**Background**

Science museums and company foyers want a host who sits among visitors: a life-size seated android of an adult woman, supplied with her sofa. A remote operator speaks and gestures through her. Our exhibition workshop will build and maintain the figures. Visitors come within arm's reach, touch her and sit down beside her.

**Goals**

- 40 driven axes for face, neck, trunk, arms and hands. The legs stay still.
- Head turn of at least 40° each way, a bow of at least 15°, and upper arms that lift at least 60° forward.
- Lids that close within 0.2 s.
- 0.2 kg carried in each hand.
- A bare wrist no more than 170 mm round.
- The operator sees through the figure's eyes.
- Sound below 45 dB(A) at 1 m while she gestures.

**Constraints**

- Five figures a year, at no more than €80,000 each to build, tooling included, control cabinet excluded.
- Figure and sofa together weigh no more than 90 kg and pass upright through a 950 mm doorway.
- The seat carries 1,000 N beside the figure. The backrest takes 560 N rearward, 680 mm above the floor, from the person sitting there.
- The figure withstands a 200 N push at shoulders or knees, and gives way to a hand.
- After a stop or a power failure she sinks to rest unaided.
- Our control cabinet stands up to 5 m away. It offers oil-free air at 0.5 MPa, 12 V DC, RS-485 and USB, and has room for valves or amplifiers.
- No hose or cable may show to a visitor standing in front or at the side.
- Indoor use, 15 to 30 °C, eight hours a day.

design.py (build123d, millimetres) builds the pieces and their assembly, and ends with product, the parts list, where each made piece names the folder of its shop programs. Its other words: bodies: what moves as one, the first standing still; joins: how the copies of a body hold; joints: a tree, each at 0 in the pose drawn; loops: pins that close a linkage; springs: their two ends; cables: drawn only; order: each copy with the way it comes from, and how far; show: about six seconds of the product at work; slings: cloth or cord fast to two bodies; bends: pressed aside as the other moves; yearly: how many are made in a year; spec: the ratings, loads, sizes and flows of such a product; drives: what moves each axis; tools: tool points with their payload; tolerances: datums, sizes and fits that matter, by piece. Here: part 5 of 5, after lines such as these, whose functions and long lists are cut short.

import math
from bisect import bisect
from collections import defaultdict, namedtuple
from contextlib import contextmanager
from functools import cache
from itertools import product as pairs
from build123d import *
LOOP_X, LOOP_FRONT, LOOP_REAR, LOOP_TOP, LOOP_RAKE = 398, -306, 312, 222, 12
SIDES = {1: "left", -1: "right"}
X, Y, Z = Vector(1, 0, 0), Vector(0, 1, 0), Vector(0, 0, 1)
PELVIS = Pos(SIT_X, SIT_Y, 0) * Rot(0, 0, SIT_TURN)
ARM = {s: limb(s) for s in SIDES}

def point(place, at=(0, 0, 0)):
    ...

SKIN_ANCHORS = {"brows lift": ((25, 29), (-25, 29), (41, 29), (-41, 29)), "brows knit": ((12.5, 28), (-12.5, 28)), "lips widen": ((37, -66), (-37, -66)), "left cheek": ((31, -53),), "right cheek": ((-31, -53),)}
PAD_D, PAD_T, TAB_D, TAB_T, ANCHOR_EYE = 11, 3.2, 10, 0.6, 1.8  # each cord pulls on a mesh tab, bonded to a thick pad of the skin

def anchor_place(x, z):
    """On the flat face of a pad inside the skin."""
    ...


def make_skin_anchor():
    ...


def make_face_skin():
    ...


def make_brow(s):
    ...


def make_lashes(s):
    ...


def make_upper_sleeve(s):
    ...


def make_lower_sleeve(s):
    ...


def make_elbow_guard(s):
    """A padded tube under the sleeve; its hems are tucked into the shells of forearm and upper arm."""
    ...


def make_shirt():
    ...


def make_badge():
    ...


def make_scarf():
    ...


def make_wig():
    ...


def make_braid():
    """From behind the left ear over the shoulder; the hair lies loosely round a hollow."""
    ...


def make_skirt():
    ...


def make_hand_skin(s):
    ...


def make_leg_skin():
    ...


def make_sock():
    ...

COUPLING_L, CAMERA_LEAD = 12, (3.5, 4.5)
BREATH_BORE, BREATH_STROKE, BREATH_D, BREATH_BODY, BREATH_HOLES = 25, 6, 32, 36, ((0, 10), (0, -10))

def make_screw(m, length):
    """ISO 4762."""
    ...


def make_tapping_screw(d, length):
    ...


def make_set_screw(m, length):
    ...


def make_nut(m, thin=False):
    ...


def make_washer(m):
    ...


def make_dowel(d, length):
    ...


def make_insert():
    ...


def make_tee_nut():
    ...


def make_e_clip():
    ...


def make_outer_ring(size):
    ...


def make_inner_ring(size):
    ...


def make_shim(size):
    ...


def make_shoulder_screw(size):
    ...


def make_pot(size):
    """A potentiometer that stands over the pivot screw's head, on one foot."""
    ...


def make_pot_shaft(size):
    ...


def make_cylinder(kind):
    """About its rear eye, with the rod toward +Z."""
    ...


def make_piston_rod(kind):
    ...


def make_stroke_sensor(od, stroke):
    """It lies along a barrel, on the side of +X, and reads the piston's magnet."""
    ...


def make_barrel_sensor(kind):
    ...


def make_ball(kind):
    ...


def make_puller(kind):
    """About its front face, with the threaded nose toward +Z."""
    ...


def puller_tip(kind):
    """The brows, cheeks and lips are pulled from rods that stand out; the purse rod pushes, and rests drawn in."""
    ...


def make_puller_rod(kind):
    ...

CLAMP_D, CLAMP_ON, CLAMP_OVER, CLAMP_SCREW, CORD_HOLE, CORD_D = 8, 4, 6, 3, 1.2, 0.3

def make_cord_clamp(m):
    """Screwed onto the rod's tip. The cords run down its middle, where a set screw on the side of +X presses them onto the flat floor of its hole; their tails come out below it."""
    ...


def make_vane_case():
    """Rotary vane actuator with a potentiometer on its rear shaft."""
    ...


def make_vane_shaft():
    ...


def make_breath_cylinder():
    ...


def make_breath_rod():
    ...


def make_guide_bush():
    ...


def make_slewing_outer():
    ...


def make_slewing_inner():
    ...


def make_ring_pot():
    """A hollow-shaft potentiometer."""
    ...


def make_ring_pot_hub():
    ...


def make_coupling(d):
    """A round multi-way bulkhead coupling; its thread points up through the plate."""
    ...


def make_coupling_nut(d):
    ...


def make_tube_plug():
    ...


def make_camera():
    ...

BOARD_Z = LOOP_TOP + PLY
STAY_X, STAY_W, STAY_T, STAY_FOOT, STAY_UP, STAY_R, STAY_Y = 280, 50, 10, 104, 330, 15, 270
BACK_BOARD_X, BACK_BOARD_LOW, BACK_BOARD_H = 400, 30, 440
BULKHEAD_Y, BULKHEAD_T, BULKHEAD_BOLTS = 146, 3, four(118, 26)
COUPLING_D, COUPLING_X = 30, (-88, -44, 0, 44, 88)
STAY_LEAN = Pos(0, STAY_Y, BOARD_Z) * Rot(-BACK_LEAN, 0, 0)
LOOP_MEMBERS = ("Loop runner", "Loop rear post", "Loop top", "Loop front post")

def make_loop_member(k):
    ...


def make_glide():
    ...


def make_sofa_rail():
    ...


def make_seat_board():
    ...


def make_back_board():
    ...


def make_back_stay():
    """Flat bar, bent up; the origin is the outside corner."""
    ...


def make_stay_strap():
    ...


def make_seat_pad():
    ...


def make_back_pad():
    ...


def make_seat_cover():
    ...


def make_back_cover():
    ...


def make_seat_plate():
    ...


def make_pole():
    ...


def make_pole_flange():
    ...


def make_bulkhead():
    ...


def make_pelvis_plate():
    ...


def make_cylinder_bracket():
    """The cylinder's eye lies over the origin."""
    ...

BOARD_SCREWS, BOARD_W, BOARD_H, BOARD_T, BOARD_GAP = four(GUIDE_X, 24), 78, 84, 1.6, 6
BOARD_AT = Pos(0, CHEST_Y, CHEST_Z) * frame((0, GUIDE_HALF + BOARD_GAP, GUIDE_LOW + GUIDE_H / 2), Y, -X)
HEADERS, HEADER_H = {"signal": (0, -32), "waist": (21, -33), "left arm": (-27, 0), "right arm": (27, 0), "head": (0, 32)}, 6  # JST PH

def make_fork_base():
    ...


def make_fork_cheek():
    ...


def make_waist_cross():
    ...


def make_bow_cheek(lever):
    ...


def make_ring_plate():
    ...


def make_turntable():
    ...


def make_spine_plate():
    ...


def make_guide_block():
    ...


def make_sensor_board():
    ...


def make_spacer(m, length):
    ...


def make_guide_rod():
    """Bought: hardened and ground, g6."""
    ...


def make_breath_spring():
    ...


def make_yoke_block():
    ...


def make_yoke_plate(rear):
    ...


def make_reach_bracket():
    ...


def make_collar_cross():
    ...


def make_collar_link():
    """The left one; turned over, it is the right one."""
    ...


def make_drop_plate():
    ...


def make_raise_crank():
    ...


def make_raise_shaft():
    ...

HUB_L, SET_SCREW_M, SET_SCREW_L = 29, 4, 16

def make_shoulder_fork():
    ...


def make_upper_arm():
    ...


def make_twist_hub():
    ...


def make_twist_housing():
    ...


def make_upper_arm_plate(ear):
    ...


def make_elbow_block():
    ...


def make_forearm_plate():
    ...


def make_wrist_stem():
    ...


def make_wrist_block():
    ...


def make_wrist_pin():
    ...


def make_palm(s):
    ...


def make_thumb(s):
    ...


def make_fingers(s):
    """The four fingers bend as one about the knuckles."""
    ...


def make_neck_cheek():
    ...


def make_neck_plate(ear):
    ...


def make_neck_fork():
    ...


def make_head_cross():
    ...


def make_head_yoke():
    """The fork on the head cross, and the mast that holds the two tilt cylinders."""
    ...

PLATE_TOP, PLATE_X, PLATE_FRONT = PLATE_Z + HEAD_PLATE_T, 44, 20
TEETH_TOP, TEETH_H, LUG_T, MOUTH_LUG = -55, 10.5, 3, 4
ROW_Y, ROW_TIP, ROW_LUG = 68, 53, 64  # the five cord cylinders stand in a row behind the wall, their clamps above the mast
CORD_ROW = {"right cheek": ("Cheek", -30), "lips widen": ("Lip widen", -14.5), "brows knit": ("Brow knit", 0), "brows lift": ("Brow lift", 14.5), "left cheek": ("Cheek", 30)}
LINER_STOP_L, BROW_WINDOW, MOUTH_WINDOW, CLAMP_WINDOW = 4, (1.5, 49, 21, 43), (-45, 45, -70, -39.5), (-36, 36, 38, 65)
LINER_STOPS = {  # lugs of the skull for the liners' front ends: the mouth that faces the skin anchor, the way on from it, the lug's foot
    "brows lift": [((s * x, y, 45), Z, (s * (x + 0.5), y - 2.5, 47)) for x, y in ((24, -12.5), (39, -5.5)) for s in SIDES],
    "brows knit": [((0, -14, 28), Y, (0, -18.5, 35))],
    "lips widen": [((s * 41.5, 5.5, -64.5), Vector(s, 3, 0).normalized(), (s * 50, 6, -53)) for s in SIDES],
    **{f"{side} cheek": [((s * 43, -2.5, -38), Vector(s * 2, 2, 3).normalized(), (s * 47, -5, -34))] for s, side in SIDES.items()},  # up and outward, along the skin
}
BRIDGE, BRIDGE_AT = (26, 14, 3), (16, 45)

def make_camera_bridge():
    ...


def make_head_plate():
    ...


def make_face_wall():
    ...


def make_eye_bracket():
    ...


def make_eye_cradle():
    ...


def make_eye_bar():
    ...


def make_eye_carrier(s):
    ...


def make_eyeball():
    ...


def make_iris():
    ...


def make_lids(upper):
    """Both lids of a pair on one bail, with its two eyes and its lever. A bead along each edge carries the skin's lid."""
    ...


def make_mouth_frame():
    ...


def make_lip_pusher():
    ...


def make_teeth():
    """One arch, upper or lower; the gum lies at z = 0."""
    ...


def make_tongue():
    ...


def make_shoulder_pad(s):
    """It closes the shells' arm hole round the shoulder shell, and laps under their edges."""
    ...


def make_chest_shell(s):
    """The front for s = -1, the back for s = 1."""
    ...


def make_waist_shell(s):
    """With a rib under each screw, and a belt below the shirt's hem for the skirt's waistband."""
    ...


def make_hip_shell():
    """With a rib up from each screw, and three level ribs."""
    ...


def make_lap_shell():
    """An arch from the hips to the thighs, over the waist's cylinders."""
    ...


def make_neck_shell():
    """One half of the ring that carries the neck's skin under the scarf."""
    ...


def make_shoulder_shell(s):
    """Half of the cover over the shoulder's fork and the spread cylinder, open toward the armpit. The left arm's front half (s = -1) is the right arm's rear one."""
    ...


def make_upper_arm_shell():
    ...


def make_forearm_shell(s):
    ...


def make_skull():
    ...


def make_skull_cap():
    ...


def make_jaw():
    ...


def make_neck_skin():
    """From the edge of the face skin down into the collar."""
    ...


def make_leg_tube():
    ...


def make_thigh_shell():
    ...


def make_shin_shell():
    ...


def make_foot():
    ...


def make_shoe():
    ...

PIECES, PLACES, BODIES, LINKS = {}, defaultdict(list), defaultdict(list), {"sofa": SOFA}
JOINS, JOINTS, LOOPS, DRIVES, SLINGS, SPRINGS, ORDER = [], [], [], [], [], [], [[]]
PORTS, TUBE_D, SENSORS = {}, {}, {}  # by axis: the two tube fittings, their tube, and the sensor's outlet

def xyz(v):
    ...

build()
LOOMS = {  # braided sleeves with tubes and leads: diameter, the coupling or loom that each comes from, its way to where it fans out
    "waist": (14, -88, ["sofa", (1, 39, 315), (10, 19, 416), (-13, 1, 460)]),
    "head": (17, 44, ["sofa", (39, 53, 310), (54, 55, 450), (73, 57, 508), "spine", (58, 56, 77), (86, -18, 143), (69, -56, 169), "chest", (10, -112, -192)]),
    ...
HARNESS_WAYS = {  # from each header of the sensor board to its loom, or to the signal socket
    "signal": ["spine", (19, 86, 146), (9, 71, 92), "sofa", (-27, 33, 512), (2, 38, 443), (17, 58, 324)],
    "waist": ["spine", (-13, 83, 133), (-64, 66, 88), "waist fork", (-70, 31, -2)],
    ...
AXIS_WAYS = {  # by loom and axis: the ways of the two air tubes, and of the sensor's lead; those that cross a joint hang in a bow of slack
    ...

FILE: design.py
    "left wrist": {
        "left wrist bend": (["left forearm", (21, -9, -143), (22, -10, -152)], ["left forearm", (16, 1, -148), (24, -4, -176)], ["left forearm", (-12, -19, -135), (8, -21, -167)]),
        "left wrist side": (["left forearm", (-23, -9, -143), (-22, -9, -151)], ["left forearm", (-17, -2, -153), (-24, -7, -170)], ["left forearm", (-14, -18, -140), (0, -21, -157), (-2, -22, -165)]),
    },
    "right upper arm": {
        "right arm twist": (["right elbow fork", (15, 29, -209), (17, 19, -218)], ["right elbow fork", (-7, 28, -148), (-15, 27, -212), (-16, 17, -218)], ["right upper arm", (-19, 15, -136), "right elbow fork", (10, -27, -186), (6, -23, -209)]),
        "right elbow": (["right elbow fork", (-27, 39, -124)], ["right upper arm", (-2, -30, -129), "right elbow fork", (1, 25, -153), (-24, 30, -179), (-27, 38, -195)], ["right elbow fork", (-10, 33, -134), (-39, 27, -229), (-43, 17, -256)]),
        "right arm spread": (["right upper arm", (-8, 28, -101)], ["right upper arm", (-7, 39, -59)], ["right upper arm", (-13, -25, -29), "right shoulder", (-1, -38, -12)]),
    },
    "right forearm": {
        "right forearm twist": ([], ["right forearm", (-4, -14, -115)], ["right forearm", (4, -12, -112)]),
        "right fingers": (["right forearm", (-4, 15, -143), (-13, 5, -231), "right hand", (-7, 4, -16), (-6, 2, -33)], ["right forearm", (-4, 16, -143), (-12, 3, -235), "right hand", (-6, 5, -17), (-6, 3, -52)]),
    },
    "right wrist": {
        "right wrist bend": (["right forearm", (21, -7, -143), (22, -10, -153)], ["right forearm", (23, -1, -156), (25, 0, -177)], ["right forearm", (-2, -17, -146), (1, -22, -165)]),
        "right wrist side": (["right forearm", (-26, -15, -138)], ["right forearm", (-27, -5, -163)], ["right forearm", (-2, -19, -139), (-6, -22, -164)]),
    },
}
CAMERA_WAYS = {  # by side: to the bridge, and on to the camera
    "left": (["head", (-8, 79, -20), (10, 55, -19)], ["left eyeball", (10, 15, -5)]),
    "right": (["head", (-36, 78, -25), (-22, 57, -16)], ["eye cradle", (-18, 32, -14), (-22, 20, -5)]),
}
LINER_WAYS = {  # by axis, one for each of its stops on the skull
    "brows lift": (["head", (14, 67, 96), (24, 6, 78), (23, -9, 57)], ["head", (14, 66, 90), (-7, 32, 93), (-21, -3, 69), (-23, -9, 55)], ["head", (15, 65, 97), (38, -1, 58)], ["head", (15, 66, 88), (-12, 38, 80), (-33, 8, 66), (-38, -2, 54)]),
    "brows knit": (["head", (2, 61, 100), (3, 3, 29)],),
    "lips widen": (["head", (-8, 60, 100), (44, 27, -62)], ["head", (-21, 54, 97), (-44, 24, -60)]),
    "left cheek": (["head", (31, 58, 96), (51, 5, -26)],),
    "right cheek": (["head", (-30, 57, 96), (-51, 5, -26)],),
}


def stop(link, at, place=Location()):
    return link, point(LINKS[link] * place, at)


def stops(points):
    out, link = [], None
    for item in points:
        if isinstance(item, str):
            link = item
        else:
            out.append(stop(link, item))
    return out


def cable(d, finish, through):
    chords = [(b - a).normalized() for (_, a), (_, b) in zip(through, through[1:])]
    return {"d": d, "finish": finish, "through": [[body, xyz(at), xyz((before + after).normalized())] for (body, at), before, after in zip(through, chords[:1] + chords, chords + chords[-1:])]}


def cables():
    """The ties that hold the looms' ends to the frame are not drawn."""
    coupling = lambda x: stop("sofa", (x, BULKHEAD_Y, LOOP_TOP - BULKHEAD_T + COUPLING_L), PELVIS)
    fan = {name: stops(points)[-1] for name, (_, _, points) in LOOMS.items()}
    for d, source, points in LOOMS.values():
        yield cable(d, "black fabric", [fan.get(source) or coupling(source), *stops(points)])
    for name, points in HARNESS_WAYS.items():
        yield cable(5, "grey rubber", [stop("spine", (*HEADERS[name], BOARD_T + HEADER_H), BOARD_AT), *stops(points), fan.get(name) or coupling(0)])
    for loom, axes in AXIS_WAYS.items():
        for axis, ways in axes.items():
            for (body, at, _), points, colour in zip(PORTS[axis], ways, ("blue", "black")):
                yield cable(TUBE_D[axis], f"{colour} plastic", [fan[loom], *stops(points), stop(body, at)])
            for points in ways[2:]:
                yield cable(2, "grey rubber", [fan[loom], *stops(points), stop(*SENSORS[axis][:2])])
    for s, side in SIDES.items():
        plugs = [stop("head", (s * BRIDGE_AT[0], BRIDGE_AT[1] + y, PLATE_TOP + BRIDGE[2])) for y in (4, -4)]
        yield cable(2, "black rubber", [fan["neck"], *stops(CAMERA_WAYS[side][0]), plugs[0]])
        yield cable(0.8, "black rubber", [plugs[1], *stops(CAMERA_WAYS[side][1]), *stops([f"{side} eyeball", *((CAMERA_LEAD[0], y, CAMERA_LEAD[1]) for y in (8, 3, -5)), (0, -7.5, 0)])])
    for axis, anchors in SKIN_ANCHORS.items():  # the skin draws the cords back; liners are plugged into their lugs by flanged ferrules, not drawn
        kind, x = CORD_ROW[axis]
        lug = stop("head", (x, ROW_Y, ROW_LUG + LUG_T))
        ends = [stop("head", Z * ANCHOR_EYE, anchor_place(*at)) for at in anchors]
        yield cable(CORD_D, "white plastic", [stop(f"{axis} rod", Z * (puller_tip(kind) + CLAMP_OVER)), lug])
        for k, (at, along, _) in enumerate(LINER_STOPS[axis]):
            yield cable(1.2, "white plastic", [lug, *stops(LINER_WAYS[axis][k]), stop("head", Vector(at) + along * LINER_STOP_L)])
            for end in ends[k::len(LINER_STOPS[axis])]:
                yield cable(CORD_D, "white plastic", [stop("head", at), end])


if __name__ == "__main__":
    assembly = Compound(children=[
        *[at * make_loop_member(0) for at in PLACES["Loop runner"]],  # Loop runner
        *[at * make_loop_member(1) for at in PLACES["Loop rear post"]],  # Loop rear post
        *[at * make_loop_member(2) for at in PLACES["Loop top"]],  # Loop top
        *[at * make_loop_member(3) for at in PLACES["Loop front post"]],  # Loop front post
        *[at * make_sofa_rail() for at in PLACES["Sofa rail"]],  # Sofa rail
        *[at * make_glide() for at in PLACES["Glide"]],  # Glide
        *[at * make_seat_board() for at in PLACES["Seat board"]],  # Seat board
        *[at * make_screw(8, 30) for at in PLACES["Screw M8x30"]],  # Screw M8x30
        *[at * make_washer(8) for at in PLACES["Washer M8"]],  # Washer M8
        *[at * make_nut(8) for at in PLACES["Nut M8"]],  # Nut M8
        *[at * make_seat_plate() for at in PLACES["Seat plate"]],  # Seat plate
        *[at * make_pole() for at in PLACES["Pole"]],  # Pole
        *[at * make_pole_flange() for at in PLACES["Pole flange"]],  # Pole flange
        *[at * make_screw(8, 40) for at in PLACES["Screw M8x40"]],  # Screw M8x40
        *[at * make_bulkhead() for at in PLACES["Bulkhead"]],  # Bulkhead
        *[at * make_coupling(COUPLING_D) for at in PLACES["Multi-tube coupling"]],  # Multi-tube coupling
        *[at * make_coupling_nut(COUPLING_D) for at in PLACES["Coupling nut"]],  # Coupling nut
        *[at * make_coupling(COUPLING_D) for at in PLACES["Signal socket"]],  # Signal socket
        *[at * make_washer(6) for at in PLACES["Washer M6"]],  # Washer M6
        *[at * make_screw(6, 30) for at in PLACES["Screw M6x30"]],  # Screw M6x30
        *[at * make_back_stay() for at in PLACES["Back stay"]],  # Back stay
        *[at * make_stay_strap() for at in PLACES["Stay strap"]],  # Stay strap
        *[at * make_screw(8, 70) for at in PLACES["Screw M8x70"]],  # Screw M8x70
        *[at * make_tee_nut() for at in PLACES["Tee nut"]],  # Tee nut
        *[at * make_back_board() for at in PLACES["Back board"]],  # Back board
        *[at * make_seat_pad() for at in PLACES["Seat pad"]],  # Seat pad
        *[at * make_seat_cover() for at in PLACES["Seat cover"]],  # Seat cover
        *[at * make_pelvis_plate() for at in PLACES["Pelvis plate"]],  # Pelvis plate
        *[at * make_fork_base() for at in PLACES["Fork base"]],  # Fork base
        *[at * make_fork_cheek() for at in PLACES["Fork cheek"]],  # Fork cheek
        *[at * make_screw(6, 25) for at in PLACES["Screw M6x25"]],  # Screw M6x25
        *[at * make_cylinder_bracket() for at in PLACES["Cylinder bracket"]],  # Cylinder bracket
        *[at * make_screw(6, 20) for at in PLACES["Screw M6x20"]],  # Screw M6x20
        *[at * make_waist_cross() for at in PLACES["Waist cross"]],  # Waist cross
        *[at * make_outer_ring(12) for at in PLACES["Bearing F6201 outer ring"]],  # Bearing F6201 outer ring
        *[at * make_inner_ring(12) for at in PLACES["Bearing F6201 inner ring"]],  # Bearing F6201 inner ring
        *[at * make_outer_ring("twist") for at in PLACES["Bearing F6001 outer ring"]],  # Bearing F6001 outer ring
        *[at * make_inner_ring("twist") for at in PLACES["Bearing F6001 inner ring"]],  # Bearing F6001 inner ring
        *[at * make_shim(12) for at in PLACES["Shim 12"]],  # Shim 12
        *[at * make_shim(8) for at in PLACES["Shim 8"]],  # Shim 8
        *[at * make_shim(6) for at in PLACES["Shim 6"]],  # Shim 6
        *[at * make_shim(4) for at in PLACES["Shim 4"]],  # Shim 4
        *[at * make_outer_ring("raise") for at in PLACES["Bearing F6801 outer ring"]],  # Bearing F6801 outer ring
        *[at * make_inner_ring("raise") for at in PLACES["Bearing F6801 inner ring"]],  # Bearing F6801 inner ring
        *[at * make_shoulder_screw(12) for at in PLACES["Shoulder screw 12"]],  # Shoulder screw 12
        *[at * make_pot(12) for at in PLACES["Potentiometer 12"]],  # Potentiometer 12
        *[at * make_pot_shaft(12) for at in PLACES["Potentiometer 12 shaft"]],  # Potentiometer 12 shaft
        *[at * make_screw(3, 20) for at in PLACES["Screw M3x20"]],  # Screw M3x20
        *[at * make_cylinder("Lean") for at in PLACES["Lean cylinder"]],  # Lean cylinder
        *[at * make_piston_rod("Lean") for at in PLACES["Lean piston rod"]],  # Lean piston rod
        *[at * make_ball("Lean") for at in PLACES["Lean rod end ball"]],  # Lean rod end ball
        *[at * make_screw(8, 35) for at in PLACES["Screw M8x35"]],  # Screw M8x35
        *[at * make_bow_cheek(True) for at in PLACES["Bow lever"]],  # Bow lever
        *[at * make_bow_cheek(False) for at in PLACES["Bow cheek"]],  # Bow cheek
        *[at * make_ring_plate() for at in PLACES["Ring plate"]],  # Ring plate
        *[at * make_screw(6, 16) for at in PLACES["Screw M6x16"]],  # Screw M6x16
        *[at * make_cylinder("Bow") for at in PLACES["Bow cylinder"]],  # Bow cylinder
        *[at * make_piston_rod("Bow") for at in PLACES["Bow piston rod"]],  # Bow piston rod
        *[at * make_ball("Bow") for at in PLACES["Bow rod end ball"]],  # Bow rod end ball
        *[at * make_slewing_outer() for at in PLACES["Slewing outer ring"]],  # Slewing outer ring
        *[at * make_slewing_inner() for at in PLACES["Slewing inner ring"]],  # Slewing inner ring
        *[at * make_screw(4, 20) for at in PLACES["Screw M4x20"]],  # Screw M4x20
        *[at * make_turntable() for at in PLACES["Turntable"]],  # Turntable
        *[at * make_spacer(5, 31) for at in PLACES["Spacer 5x31"]],  # Spacer 5x31
        *[at * make_screw(5, 40) for at in PLACES["Screw M5x40"]],  # Screw M5x40
        *[at * make_pot(8) for at in PLACES["Potentiometer 8"]],  # Potentiometer 8
        *[at * make_pot_shaft(8) for at in PLACES["Potentiometer 8 shaft"]],  # Potentiometer 8 shaft
        *[at * make_screw(3, 16) for at in PLACES["Screw M3x16"]],  # Screw M3x16
        *[at * make_spacer(6, 37) for at in PLACES["Spacer 6x37"]],  # Spacer 6x37
        *[at * make_spacer(6, 8) for at in PLACES["Spacer 6x8"]],  # Spacer 6x8
        *[at * make_cylinder("Turn") for at in PLACES["Turn cylinder"]],  # Turn cylinder
        *[at * make_piston_rod("Turn") for at in PLACES["Turn piston rod"]],  # Turn piston rod
        *[at * make_ball("Turn") for at in PLACES["Turn rod end ball"]],  # Turn rod end ball
        *[at * make_screw(6, 65) for at in PLACES["Screw M6x65"]],  # Screw M6x65
        *[at * make_screw(6, 35) for at in PLACES["Screw M6x35"]],  # Screw M6x35
        *[at * make_spine_plate() for at in PLACES["Spine plate"]],  # Spine plate
        *[at * make_screw(5, 12) for at in PLACES["Screw M5x12"]],  # Screw M5x12
        *[at * make_guide_block() for at in PLACES["Guide block"]],  # Guide block
        *[at * make_guide_bush() for at in PLACES["Guide bush"]],  # Guide bush
        *[at * make_breath_cylinder() for at in PLACES["Breath cylinder"]],  # Breath cylinder
        *[at * make_breath_rod() for at in PLACES["Breath piston rod"]],  # Breath piston rod
        *[at * make_stroke_sensor(BREATH_D, BREATH_STROKE) for at in PLACES["Breath sensor"]],  # Breath sensor
        *[at * make_breath_spring() for at in PLACES["Breath spring"]],  # Breath spring
        *[at * make_spacer(3, 6) for at in PLACES["Spacer 3x6"]],  # Spacer 3x6
        *[at * make_sensor_board() for at in PLACES["Sensor board"]],  # Sensor board
        *[at * make_screw(3, 12) for at in PLACES["Screw M3x12"]],  # Screw M3x12
        *[at * make_screw(4, 12) for at in PLACES["Screw M4x12"]],  # Screw M4x12
        *[at * make_leg_tube() for at in PLACES["Leg tube"]],  # Leg tube
        *[at * make_tube_plug() for at in PLACES["Tube plug"]],  # Tube plug
        *[at * make_shin_shell() for at in PLACES["Shin shell"]],  # Shin shell
        *[at * make_screw(4, 8) for at in PLACES["Screw M4x8"]],  # Screw M4x8
        *[at * make_leg_skin() for at in PLACES["Leg skin"]],  # Leg skin
        *[at * make_sock() for at in PLACES["Sock"]],  # Sock
        *[at * make_foot() for at in PLACES["Foot"]],  # Foot
        *[at * make_shoe() for at in PLACES["Shoe"]],  # Shoe
        *[at * make_thigh_shell() for at in PLACES["Thigh shell"]],  # Thigh shell
        *[at * make_yoke_block() for at in PLACES["Yoke block"]],  # Yoke block
        *[at * make_guide_rod() for at in PLACES["Guide rod"]],  # Guide rod
        *[at * make_yoke_plate(False) for at in PLACES["Front yoke plate"]],  # Front yoke plate
        *[at * make_screw(5, 16) for at in PLACES["Screw M5x16"]],  # Screw M5x16
        *[at * make_neck_cheek() for at in PLACES["Neck cheek"]],  # Neck cheek
        *[at * make_screw(4, 16) for at in PLACES["Screw M4x16"]],  # Screw M4x16
        *[at * make_neck_plate(True) for at in PLACES["Neck lever"]],  # Neck lever
        *[at * make_outer_ring(6) for at in PLACES["Bearing F686 outer ring"]],  # Bearing F686 outer ring
        *[at * make_inner_ring(6) for at in PLACES["Bearing F686 inner ring"]],  # Bearing F686 inner ring
        *[at * make_shoulder_screw(6) for at in PLACES["Shoulder screw 6"]],  # Shoulder screw 6
        *[at * make_spacer(5, 5.5) for at in PLACES["Spacer 5x5.5"]],  # Spacer 5x5.5
        *[at * make_spacer(5, 14) for at in PLACES["Spacer 5x14"]],  # Spacer 5x14
        *[at * make_cylinder("Neck") for at in PLACES["Neck cylinder"]],  # Neck cylinder
        *[at * make_piston_rod("Neck") for at in PLACES["Neck piston rod"]],  # Neck piston rod
        *[at * make_ball("Neck") for at in PLACES["Neck rod end ball"]],  # Neck rod end ball
        *[at * make_screw(5, 30) for at in PLACES["Screw M5x30"]],  # Screw M5x30
        *[at * make_screw(5, 35) for at in PLACES["Screw M5x35"]],  # Screw M5x35
        *[at * make_twist_housing() for at in PLACES["Twist housing"]],  # Twist housing
        *[at * make_vane_case() for at in PLACES["Double vane case"]],  # Double vane case
        *[at * make_vane_shaft() for at in PLACES["Double vane shaft"]],  # Double vane shaft
        *[at * make_screw(3, 25) for at in PLACES["Screw M3x25"]],  # Screw M3x25
        *[at * make_twist_hub() for at in PLACES["Twist hub"]],  # Twist hub
        *[at * make_e_clip() for at in PLACES["E-clip"]],  # E-clip
        *[at * make_set_screw(SET_SCREW_M, SET_SCREW_L) for at in PLACES["Set screw"]],  # Set screw
        *[at * make_neck_plate(False) for at in PLACES["Neck plate"]],  # Neck plate
        *[at * make_pot(6) for at in PLACES["Potentiometer 6"]],  # Potentiometer 6
        *[at * make_pot_shaft(6) for at in PLACES["Potentiometer 6 shaft"]],  # Potentiometer 6 shaft
        *[at * make_screw(3, 14) for at in PLACES["Screw M3x14"]],  # Screw M3x14
        *[at * make_yoke_plate(True) for at in PLACES["Rear yoke plate"]],  # Rear yoke plate
        *[at * make_reach_bracket() for at in PLACES["Reach bracket"]],  # Reach bracket
        *[at * make_screw(4, 45) for at in PLACES["Screw M4x45"]],  # Screw M4x45
        *[at * make_collar_link() for at in PLACES["Collar link"]],  # Collar link
        *[at * make_drop_plate() for at in PLACES["Drop plate"]],  # Drop plate
        *[at * make_screw(4, 30) for at in PLACES["Screw M4x30"]],  # Screw M4x30
        *[at * make_ring_pot() for at in PLACES["Ring potentiometer"]],  # Ring potentiometer
        *[at * make_ring_pot_hub() for at in PLACES["Ring potentiometer hub"]],  # Ring potentiometer hub
        *[at * make_screw(3, 8) for at in PLACES["Screw M3x8"]],  # Screw M3x8
        *[at * make_raise_crank() for at in PLACES["Raise crank"]],  # Raise crank
        *[at * make_raise_shaft() for at in PLACES["Raise shaft"]],  # Raise shaft
        *[at * make_dowel(4, 20) for at in PLACES["Dowel 4x20"]],  # Dowel 4x20
        *[at * make_dowel(4, 16) for at in PLACES["Dowel 4x16"]],  # Dowel 4x16
        *[at * make_dowel(3, 12) for at in PLACES["Dowel 3x12"]],  # Dowel 3x12
        *[at * make_collar_cross() for at in PLACES["Collar cross"]],  # Collar cross
        *[at * make_outer_ring(8) for at in PLACES["Bearing F688 outer ring"]],  # Bearing F688 outer ring
        *[at * make_inner_ring(8) for at in PLACES["Bearing F688 inner ring"]],  # Bearing F688 inner ring
        *[at * make_shoulder_screw(8) for at in PLACES["Shoulder screw 8"]],  # Shoulder screw 8
        *[at * make_cylinder("Shrug") for at in PLACES["Shrug cylinder"]],  # Shrug cylinder
        *[at * make_piston_rod("Shrug") for at in PLACES["Shrug piston rod"]],  # Shrug piston rod
        *[at * make_ball("Shrug") for at in PLACES["Shrug rod end ball"]],  # Shrug rod end ball
        *[at * make_cylinder("Reach") for at in PLACES["Reach cylinder"]],  # Reach cylinder
        *[at * make_piston_rod("Reach") for at in PLACES["Reach piston rod"]],  # Reach piston rod
        *[at * make_ball("Reach") for at in PLACES["Reach rod end ball"]],  # Reach rod end ball
        *[at * make_screw(5, 25) for at in PLACES["Screw M5x25"]],  # Screw M5x25
        *[at * make_cylinder("Raise") for at in PLACES["Raise cylinder"]],  # Raise cylinder
        *[at * make_piston_rod("Raise") for at in PLACES["Raise piston rod"]],  # Raise piston rod
        *[at * make_ball("Raise") for at in PLACES["Raise rod end ball"]],  # Raise rod end ball
        *[at * make_shoulder_fork() for at in PLACES["Shoulder fork"]],  # Shoulder fork
        *[at * make_screw(5, 14) for at in PLACES["Screw M5x14"]],  # Screw M5x14
        *[at * make_neck_fork() for at in PLACES["Neck fork"]],  # Neck fork
        *[at * make_head_cross() for at in PLACES["Head cross"]],  # Head cross
        *[at * make_head_yoke() for at in PLACES["Head yoke"]],  # Head yoke
        *[at * make_spacer(4, 11) for at in PLACES["Spacer 4x11"]],  # Spacer 4x11
        *[at * make_cylinder("Head") for at in PLACES["Head cylinder"]],  # Head cylinder
        *[at * make_piston_rod("Head") for at in PLACES["Head piston rod"]],  # Head piston rod
        *[at * make_ball("Head") for at in PLACES["Head rod end ball"]],  # Head rod end ball
        *[at * make_head_plate() for at in PLACES["Head plate"]],  # Head plate
        *[at * make_mouth_frame() for at in PLACES["Mouth frame"]],  # Mouth frame
        *[at * make_teeth() for at in PLACES["Teeth"]],  # Teeth
        *[at * make_puller("Lip purse") for at in PLACES["Lip purse cylinder"]],  # Lip purse cylinder
        *[at * make_puller_rod("Lip purse") for at in PLACES["Lip purse piston rod"]],  # Lip purse piston rod
        *[at * make_nut(6, thin=True) for at in PLACES["Thin nut M6"]],  # Thin nut M6
        *[at * make_lip_pusher() for at in PLACES["Lip pusher"]],  # Lip pusher
        *[at * make_puller("Cheek") for at in PLACES["Cheek cylinder"]],  # Cheek cylinder
        *[at * make_puller_rod("Cheek") for at in PLACES["Cheek piston rod"]],  # Cheek piston rod
        *[at * make_nut(8, thin=True) for at in PLACES["Thin nut M8"]],  # Thin nut M8
        *[at * make_cord_clamp(3) for at in PLACES["Cord clamp M3"]],  # Cord clamp M3
        *[at * make_cord_clamp(4) for at in PLACES["Cord clamp M4"]],  # Cord clamp M4
        *[at * make_set_screw(CLAMP_SCREW, 4) for at in PLACES["Cord screw"]],  # Cord screw
        *[at * make_screw(3, 10) for at in PLACES["Screw M3x10"]],  # Screw M3x10
        *[at * make_eye_bracket() for at in PLACES["Eye bracket"]],  # Eye bracket
        *[at * make_eye_cradle() for at in PLACES["Eye cradle"]],  # Eye cradle
        *[at * make_lids(False) for at in PLACES["Lower lids"]],  # Lower lids
        *[at * make_lids(True) for at in PLACES["Upper lids"]],  # Upper lids
        *[at * make_dowel(3, 28) for at in PLACES["Dowel 3x28"]],  # Dowel 3x28
        *[at * make_cylinder("Upper lid") for at in PLACES["Upper lid cylinder"]],  # Upper lid cylinder
        *[at * make_piston_rod("Upper lid") for at in PLACES["Upper lid piston rod"]],  # Upper lid piston rod
        *[at * make_ball("Upper lid") for at in PLACES["Upper lid rod end ball"]],  # Upper lid rod end ball
        *[at * make_barrel_sensor("Upper lid") for at in PLACES["Upper lid sensor"]],  # Upper lid sensor
        *[at * make_tapping_screw(2.2, 13) for at in PLACES["Tapping screw 2.2x13"]],  # Tapping screw 2.2x13
        *[at * make_tapping_screw(2.2, 12) for at in PLACES["Tapping screw 2.2x12"]],  # Tapping screw 2.2x12
        *[at * make_cylinder("Lower lid") for at in PLACES["Lower lid cylinder"]],  # Lower lid cylinder
        *[at * make_piston_rod("Lower lid") for at in PLACES["Lower lid piston rod"]],  # Lower lid piston rod
        *[at * make_ball("Lower lid") for at in PLACES["Lower lid rod end ball"]],  # Lower lid rod end ball
        *[at * make_barrel_sensor("Lower lid") for at in PLACES["Lower lid sensor"]],  # Lower lid sensor
        *[at * make_eye_bar() for at in PLACES["Eye bar"]],  # Eye bar
        *[at * make_eye_carrier(1) for at in PLACES["Left eye carrier"]],  # Left eye carrier
        *[at * make_dowel(2, 16) for at in PLACES["Dowel 2x16"]],  # Dowel 2x16
        *[at * make_eyeball() for at in PLACES["Eyeball"]],  # Eyeball
        *[at * make_iris() for at in PLACES["Iris"]],  # Iris
        *[at * make_camera() for at in PLACES["Eye camera"]],  # Eye camera
        *[at * make_camera_bridge() for at in PLACES["Camera bridge"]],  # Camera bridge
        *[at * make_eye_carrier(-1) for at in PLACES["Right eye carrier"]],  # Right eye carrier
        *[at * make_tapping_screw(2.2, 9.5) for at in PLACES["Tapping screw 2.2x9.5"]],  # Tapping screw 2.2x9.5
        *[at * make_cylinder("Eye tilt") for at in PLACES["Eye tilt cylinder"]],  # Eye tilt cylinder
        *[at * make_piston_rod("Eye tilt") for at in PLACES["Eye tilt piston rod"]],  # Eye tilt piston rod
        *[at * make_ball("Eye tilt") for at in PLACES["Eye tilt rod end ball"]],  # Eye tilt rod end ball
        *[at * make_barrel_sensor("Eye tilt") for at in PLACES["Eye tilt sensor"]],  # Eye tilt sensor
        *[at * make_cylinder("Eye pan") for at in PLACES["Eye pan cylinder"]],  # Eye pan cylinder
        *[at * make_piston_rod("Eye pan") for at in PLACES["Eye pan piston rod"]],  # Eye pan piston rod
        *[at * make_ball("Eye pan") for at in PLACES["Eye pan rod end ball"]],  # Eye pan rod end ball
        *[at * make_barrel_sensor("Eye pan") for at in PLACES["Eye pan sensor"]],  # Eye pan sensor
        *[at * make_cylinder("Converge") for at in PLACES["Converge cylinder"]],  # Converge cylinder
        *[at * make_piston_rod("Converge") for at in PLACES["Converge piston rod"]],  # Converge piston rod
        *[at * make_ball("Converge") for at in PLACES["Converge rod end ball"]],  # Converge rod end ball
        *[at * make_barrel_sensor("Converge") for at in PLACES["Converge sensor"]],  # Converge sensor
        *[at * make_face_wall() for at in PLACES["Face wall"]],  # Face wall
        *[at * make_puller("Brow knit") for at in PLACES["Brow knit cylinder"]],  # Brow knit cylinder
        *[at * make_puller_rod("Brow knit") for at in PLACES["Brow knit piston rod"]],  # Brow knit piston rod
        *[at * make_puller("Brow lift") for at in PLACES["Brow lift cylinder"]],  # Brow lift cylinder
        *[at * make_puller_rod("Brow lift") for at in PLACES["Brow lift piston rod"]],  # Brow lift piston rod
        *[at * make_puller("Lip widen") for at in PLACES["Lip widen cylinder"]],  # Lip widen cylinder
        *[at * make_puller_rod("Lip widen") for at in PLACES["Lip widen piston rod"]],  # Lip widen piston rod
        *[at * make_tapping_screw(2.9, 13) for at in PLACES["Tapping screw 2.9x13"]],  # Tapping screw 2.9x13
        *[at * make_jaw() for at in PLACES["Jaw"]],  # Jaw
        *[at * make_tongue() for at in PLACES["Tongue"]],  # Tongue
        *[at * make_outer_ring(4) for at in PLACES["Bearing F684 outer ring"]],  # Bearing F684 outer ring
        *[at * make_inner_ring(4) for at in PLACES["Bearing F684 inner ring"]],  # Bearing F684 inner ring
        *[at * make_shoulder_screw(4) for at in PLACES["Shoulder screw 4"]],  # Shoulder screw 4
        *[at * make_cylinder("Jaw") for at in PLACES["Jaw cylinder"]],  # Jaw cylinder
        *[at * make_piston_rod("Jaw") for at in PLACES["Jaw piston rod"]],  # Jaw piston rod
        *[at * make_ball("Jaw") for at in PLACES["Jaw rod end ball"]],  # Jaw rod end ball
        *[at * make_hip_shell() for at in PLACES["Hip shell"]],  # Hip shell
        *[at * make_lap_shell() for at in PLACES["Lap shell"]],  # Lap shell
        *[at * make_neck_shell() for at in PLACES["Neck shell"]],  # Neck shell
        *[at * make_shoulder_shell(-1) for at in PLACES["Shoulder shell A"]],  # Shoulder shell A
        *[at * make_shoulder_shell(1) for at in PLACES["Shoulder shell B"]],  # Shoulder shell B
        *[at * make_waist_shell(1) for at in PLACES["Left waist shell"]],  # Left waist shell
        *[at * make_chest_shell(1) for at in PLACES["Back shell"]],  # Back shell
        *[at * make_screw(4, 10) for at in PLACES["Screw M4x10"]],  # Screw M4x10
        *[at * make_waist_shell(-1) for at in PLACES["Right waist shell"]],  # Right waist shell
        *[at * make_chest_shell(-1) for at in PLACES["Chest shell"]],  # Chest shell
        *[at * make_skull() for at in PLACES["Skull"]],  # Skull
        *[at * make_tapping_screw(2.9, 9.5) for at in PLACES["Tapping screw 2.9x9.5"]],  # Tapping screw 2.9x9.5
        *[at * make_skull_cap() for at in PLACES["Skull cap"]],  # Skull cap
        *[at * make_upper_arm() for at in PLACES["Upper arm"]],  # Upper arm
        *[at * make_upper_arm_plate(True) for at in PLACES["Elbow anchor plate"]],  # Elbow anchor plate
        *[at * make_upper_arm_plate(False) for at in PLACES["Elbow plate"]],  # Elbow plate
        *[at * make_vane_case() for at in PLACES["Single vane case"]],  # Single vane case
        *[at * make_vane_shaft() for at in PLACES["Single vane shaft"]],  # Single vane shaft
        *[at * make_elbow_block() for at in PLACES["Elbow block"]],  # Elbow block
        *[at * make_forearm_plate() for at in PLACES["Forearm plate"]],  # Forearm plate
        *[at * make_wrist_stem() for at in PLACES["Wrist stem"]],  # Wrist stem
        *[at * make_wrist_block() for at in PLACES["Wrist block"]],  # Wrist block
        *[at * make_wrist_pin() for at in PLACES["Wrist pin"]],  # Wrist pin
        *[at * make_palm(1) for at in PLACES["Left palm"]],  # Left palm
        *[at * make_fingers(1) for at in PLACES["Left fingers"]],  # Left fingers
        *[at * make_dowel(3, 60) for at in PLACES["Dowel 3x60"]],  # Dowel 3x60
        *[at * make_cylinder("Finger") for at in PLACES["Finger cylinder"]],  # Finger cylinder
        *[at * make_piston_rod("Finger") for at in PLACES["Finger piston rod"]],  # Finger piston rod
        *[at * make_ball("Finger") for at in PLACES["Finger rod end ball"]],  # Finger rod end ball
        *[at * make_thumb(1) for at in PLACES["Left thumb"]],  # Left thumb
        *[at * make_dowel(2, 20) for at in PLACES["Dowel 2x20"]],  # Dowel 2x20
        *[at * make_cylinder("Wrist") for at in PLACES["Wrist cylinder"]],  # Wrist cylinder
        *[at * make_piston_rod("Wrist") for at in PLACES["Wrist piston rod"]],  # Wrist piston rod
        *[at * make_ball("Wrist") for at in PLACES["Wrist rod end ball"]],  # Wrist rod end ball
        *[at * make_barrel_sensor("Wrist") for at in PLACES["Wrist sensor"]],  # Wrist sensor
        *[at * make_screw(2, 10) for at in PLACES["Screw M2x10"]],  # Screw M2x10
        *[at * make_screw(2, 12) for at in PLACES["Screw M2x12"]],  # Screw M2x12
        *[at * make_insert() for at in PLACES["Insert M2"]],  # Insert M2
        *[at * make_spacer(6, 13) for at in PLACES["Spacer 6x13"]],  # Spacer 6x13
        *[at * make_cylinder("Elbow") for at in PLACES["Elbow cylinder"]],  # Elbow cylinder
        *[at * make_piston_rod("Elbow") for at in PLACES["Elbow piston rod"]],  # Elbow piston rod
        *[at * make_ball("Elbow") for at in PLACES["Elbow rod end ball"]],  # Elbow rod end ball
        *[at * make_screw(6, 40) for at in PLACES["Screw M6x40"]],  # Screw M6x40
        *[at * make_upper_arm_shell() for at in PLACES["Upper arm shell"]],  # Upper arm shell
        *[at * make_forearm_shell(1) for at in PLACES["Left forearm shell"]],  # Left forearm shell
        *[at * make_screw(3, 6) for at in PLACES["Screw M3x6"]],  # Screw M3x6
        *[at * make_forearm_shell(-1) for at in PLACES["Right forearm shell"]],  # Right forearm shell
        *[at * make_cylinder("Spread") for at in PLACES["Spread cylinder"]],  # Spread cylinder
        *[at * make_piston_rod("Spread") for at in PLACES["Spread piston rod"]],  # Spread piston rod
        *[at * make_ball("Spread") for at in PLACES["Spread rod end ball"]],  # Spread rod end ball
        *[at * make_palm(-1) for at in PLACES["Right palm"]],  # Right palm
        *[at * make_fingers(-1) for at in PLACES["Right fingers"]],  # Right fingers
        *[at * make_thumb(-1) for at in PLACES["Right thumb"]],  # Right thumb
        *[at * make_neck_skin() for at in PLACES["Neck skin"]],  # Neck skin
        *[at * make_face_skin() for at in PLACES["Face skin"]],  # Face skin
        *[at * make_skin_anchor() for at in PLACES["Skin anchor"]],  # Skin anchor
        *[at * make_brow(1) for at in PLACES["Left eyebrow"]],  # Left eyebrow

        *[at * make_lashes(1) for at in PLACES["Left lashes"]],  # Left lashes
        *[at * make_brow(-1) for at in PLACES["Right eyebrow"]],  # Right eyebrow
        *[at * make_lashes(-1) for at in PLACES["Right lashes"]],  # Right lashes
        *[at * make_shoulder_pad(1) for at in PLACES["Left shoulder pad"]],  # Left shoulder pad
        *[at * make_elbow_guard(1) for at in PLACES["Left elbow guard"]],  # Left elbow guard
        *[at * make_shoulder_pad(-1) for at in PLACES["Right shoulder pad"]],  # Right shoulder pad
        *[at * make_elbow_guard(-1) for at in PLACES["Right elbow guard"]],  # Right elbow guard
        *[at * make_shirt() for at in PLACES["Shirt"]],  # Shirt
        *[at * make_hand_skin(1) for at in PLACES["Left hand skin"]],  # Left hand skin
        *[at * make_upper_sleeve(1) for at in PLACES["Left upper sleeve"]],  # Left upper sleeve
        *[at * make_lower_sleeve(1) for at in PLACES["Left lower sleeve"]],  # Left lower sleeve
        *[at * make_hand_skin(-1) for at in PLACES["Right hand skin"]],  # Right hand skin
        *[at * make_upper_sleeve(-1) for at in PLACES["Right upper sleeve"]],  # Right upper sleeve
        *[at * make_lower_sleeve(-1) for at in PLACES["Right lower sleeve"]],  # Right lower sleeve
        *[at * make_skirt() for at in PLACES["Skirt"]],  # Skirt
        *[at * make_scarf() for at in PLACES["Scarf"]],  # Scarf
        *[at * make_wig() for at in PLACES["Wig"]],  # Wig
        *[at * make_braid() for at in PLACES["Braid"]],  # Braid
        *[at * make_badge() for at in PLACES["Badge"]],  # Badge
        *[at * make_back_pad() for at in PLACES["Back pad"]],  # Back pad
        *[at * make_back_cover() for at in PLACES["Back cover"]],  # Back cover
    ])

SKIN_TONE = "#e6bd98 plastic"
MADE = [  # material, finish, pieces
    ("mild steel S235", "#8d8f91 paint", [*LOOP_MEMBERS, "Sofa rail"]),
    ("mild steel S235", "black paint", ["Seat plate", "Pole", "Pole flange", "Bulkhead", "Stay strap", "Leg tube"]),
    ("structural steel S355", "black paint", ["Back stay"]),
    ("plywood", "birch", ["Seat board", "Back board"]),
    ("mild steel S235", "blackened steel", ["Pelvis plate", "Fork base", "Fork cheek", "Bow lever", "Bow cheek", "Raise crank"]),
    ("stainless steel 303", "stainless steel", ["Raise shaft", "Wrist pin"]),
    ("aluminium 7075-T6", "aluminium", ["Cylinder bracket", "Waist cross", "Ring plate", "Collar cross", "Head cross", "Wrist block", "Twist hub", "Elbow block", "Neck cheek"]),
    ("spring steel", "steel", ["Breath spring"]),
    ("aluminium 6061-T6", "aluminium", [
        "Turntable", "Spine plate", "Guide block", "Yoke block", "Front yoke plate", "Rear yoke plate", "Reach bracket", "Collar link", "Drop plate", "Shoulder fork", "Upper arm", "Twist housing", "Elbow anchor plate",
        "Elbow plate", "Forearm plate", "Wrist stem", "Neck lever", "Neck plate", "Neck fork", "Head yoke", "Head plate", *(name for name in PLACES if name.startswith("Spacer")),
    ]),
    ("PA12", "white plastic", [
        "Hip shell", "Lap shell", "Chest shell", "Back shell", "Neck shell", "Shoulder shell A", "Shoulder shell B", "Upper arm shell", "Thigh shell", "Shin shell", "Foot", "Skull", "Skull cap", "Jaw", "Mouth frame", "Lip pusher", "Face wall", "Eye bracket", "Eye cradle", "Eye bar",
        *(f"{side} {name}" for side in ("Left", "Right") for name in ("waist shell", "forearm shell", "palm", "fingers", "thumb", "eye carrier")),
    ]),
    ("PA12", "#c99a7c paint", ["Upper lids", "Lower lids"]),
    ("resin", "#f1ece2 plastic", ["Eyeball", "Teeth"]),
    ("resin", "#2a1810 plastic", ["Iris"]),
    ("silicone", SKIN_TONE, ["Face skin", "Neck skin", "Left hand skin", "Right hand skin", "Leg skin"]),
    ("resin", "#b8625e plastic", ["Tongue"]),
    ("foam", "#e8dfb8 foam", ["Seat pad", "Back pad"]),
    ("FR4", "green plastic", ["Sensor board"]),
]

# Each cheek is screwed to its block on the bench and set true on a mandrel through its bearing seat; then the dowel holes are reamed through both, and the two are marked as a pair.
DOWELLED = {
    "Fork base": ["Fork cheek"],
    "Ring plate": ["Bow lever", "Bow cheek"],
    "Yoke block": ["Front yoke plate", "Rear yoke plate"],
    "Front yoke plate": ["Neck cheek"],
    "Twist housing": ["Elbow plate", "Elbow anchor plate", "Neck plate", "Neck lever"],
}

REST = {drive["joint"]: 0 for drive in DRIVES}


def both(**moves):
    return {f"{side} {name.replace('_', ' ')}": value for side in SIDES.values() for name, value in moves.items()}


SHOW = [
    {"move": {"head turn": 21, "head nod": 4, "eyes pan": 14, "eyes tilt": -5, "waist turn": -10, "breathing": 5, "brows lift": 6, **both(arm_raise=18, arm_spread=8, elbow=14, shrug=4)}, "seconds": 1.1},
    {"move": {"eyes pan": 0, "eyes tilt": 0, "head tilt": 7, "waist lean": -4, "upper lids": 35, "lips widen": 6, **both(cheek=7, reach=4), "right arm raise": 46, "right elbow": 32, "right arm twist": -22, "right wrist side": 10, "left forearm twist": -40}, "seconds": 1.1},
    {"move": {"upper lids": 0, "lower lids": 8, "jaw": 8, "breathing": 1, "right arm twist": 6, "right wrist side": -10, "right forearm twist": 30, "left arm twist": -16, "left wrist bend": -12, "left fingers": 22}, "seconds": 0.9},
    {"move": {"jaw": 1, "lower lids": 0, "lips widen": 0, "lips purse": 4, "eyes converge": 2, "head tilt": -5, "waist lean": 2, "right arm twist": -22, "right wrist bend": -12, "right fingers": 22, "left wrist side": 8, "left elbow": 32, "left fingers": 0}, "seconds": 0.9},
    {"move": {**REST, "waist turn": -10, "waist bow": 12, "neck root": 4, "head turn": 14, "head nod": 12, "upper lids": 20, "brows knit": 3, **both(arm_raise=26, arm_spread=5, elbow=8)}, "seconds": 1.3},
    {"move": REST, "seconds": 1.2},
]

product = {
    "name": "Seated android",
    "yearly": 5,
    "pieces": {**{name: {"folder": name.lower().replace(" ", "_").replace(".", "_"), "material": material, "finish": finish} for material, finish, names in MADE for name in names}, **PIECES},
    "bodies": dict(BODIES),
    "joins": JOINS,
    "joints": JOINTS,
    "loops": LOOPS,
    "drives": DRIVES,
    "springs": SPRINGS,
    "slings": SLINGS,
    "bends": [["Scarf-1", "Jaw-1"], *(["Face skin-1", f"{name}-1"] for name in ("Lip pusher", "Left lashes", "Right lashes")), ["Neck skin-1", "Screw M3x14-1"]],  # the skins give wherever rods, cords and neck move them
    # Air: 0.5 MPa from the cabinet's compressor, through one proportional valve for each of the 40 axes, to the four couplings under the seat.
    #   Two tubes reach each cylinder and vane actuator. The cabinet's stop button shuts the supply and bleeds the lines through restrictors,
    #   so that the figure settles onto the cylinders' end pads; there are no brakes or fans.
    # 12 V, 0.15 A: cabinet, signal socket, signal harness, header J1 of the sensor board, fuse and diode.
    # 5 V, 0.1 A: the board's regulator, for its chips, 21 potentiometers of 5 kOhm and 10 stroke sensors of 3 mA, each on a three-core lead in its loom:
    #   waist and breathing (4) on J2, left arm and wrist (9) on J3, right arm and wrist (9) on J4, neck, head, eyes and lids (9) on J5.
    #   Their values go to the cabinet by RS-485, which closes the position loops.
    #   Jaw, brows, cheeks, lips and fingers have no sensor: they stretch the silicone skin, which is their spring, and are set by pressure.
    # USB 5 V, 0.2 A, limited by the cabinet's ports: J1, J5, neck loom, the two camera bridges, the eye cameras.
    #   Each camera's data is a 90 ohm pair: side by side over the ground plane on the board, twisted and screened in the harnesses
    "cables": list(cables()),
    "order": ORDER[0],
    "tolerances": {"together": [[block, cheek] for block, cheeks in DOWELLED.items() for cheek in cheeks]},
    "tools": [{"on": f"{side.title()} palm-1", "at": xyz(point(ARM[s].hand, (0, 15, -70))), "payload_kg": 0.2} for s, side in SIDES.items()],
    "show": SHOW,
    "spec": {
        "grams": 40000 + 39500,
        "volts": 12,
        "loads": [  # someone sits beside the figure
            {"on": "Seat board-1", "newtons": 1000, "way": [0, 0, -1], "at": [-STAY_X, 0, BOARD_Z]},
            {"on": "Back board-1", "newtons": 560, "way": [0, 1, 0], "at": xyz(point(STAY_LEAN, (0, 0, BACK_BOARD_H)))},
        ],
    },
}
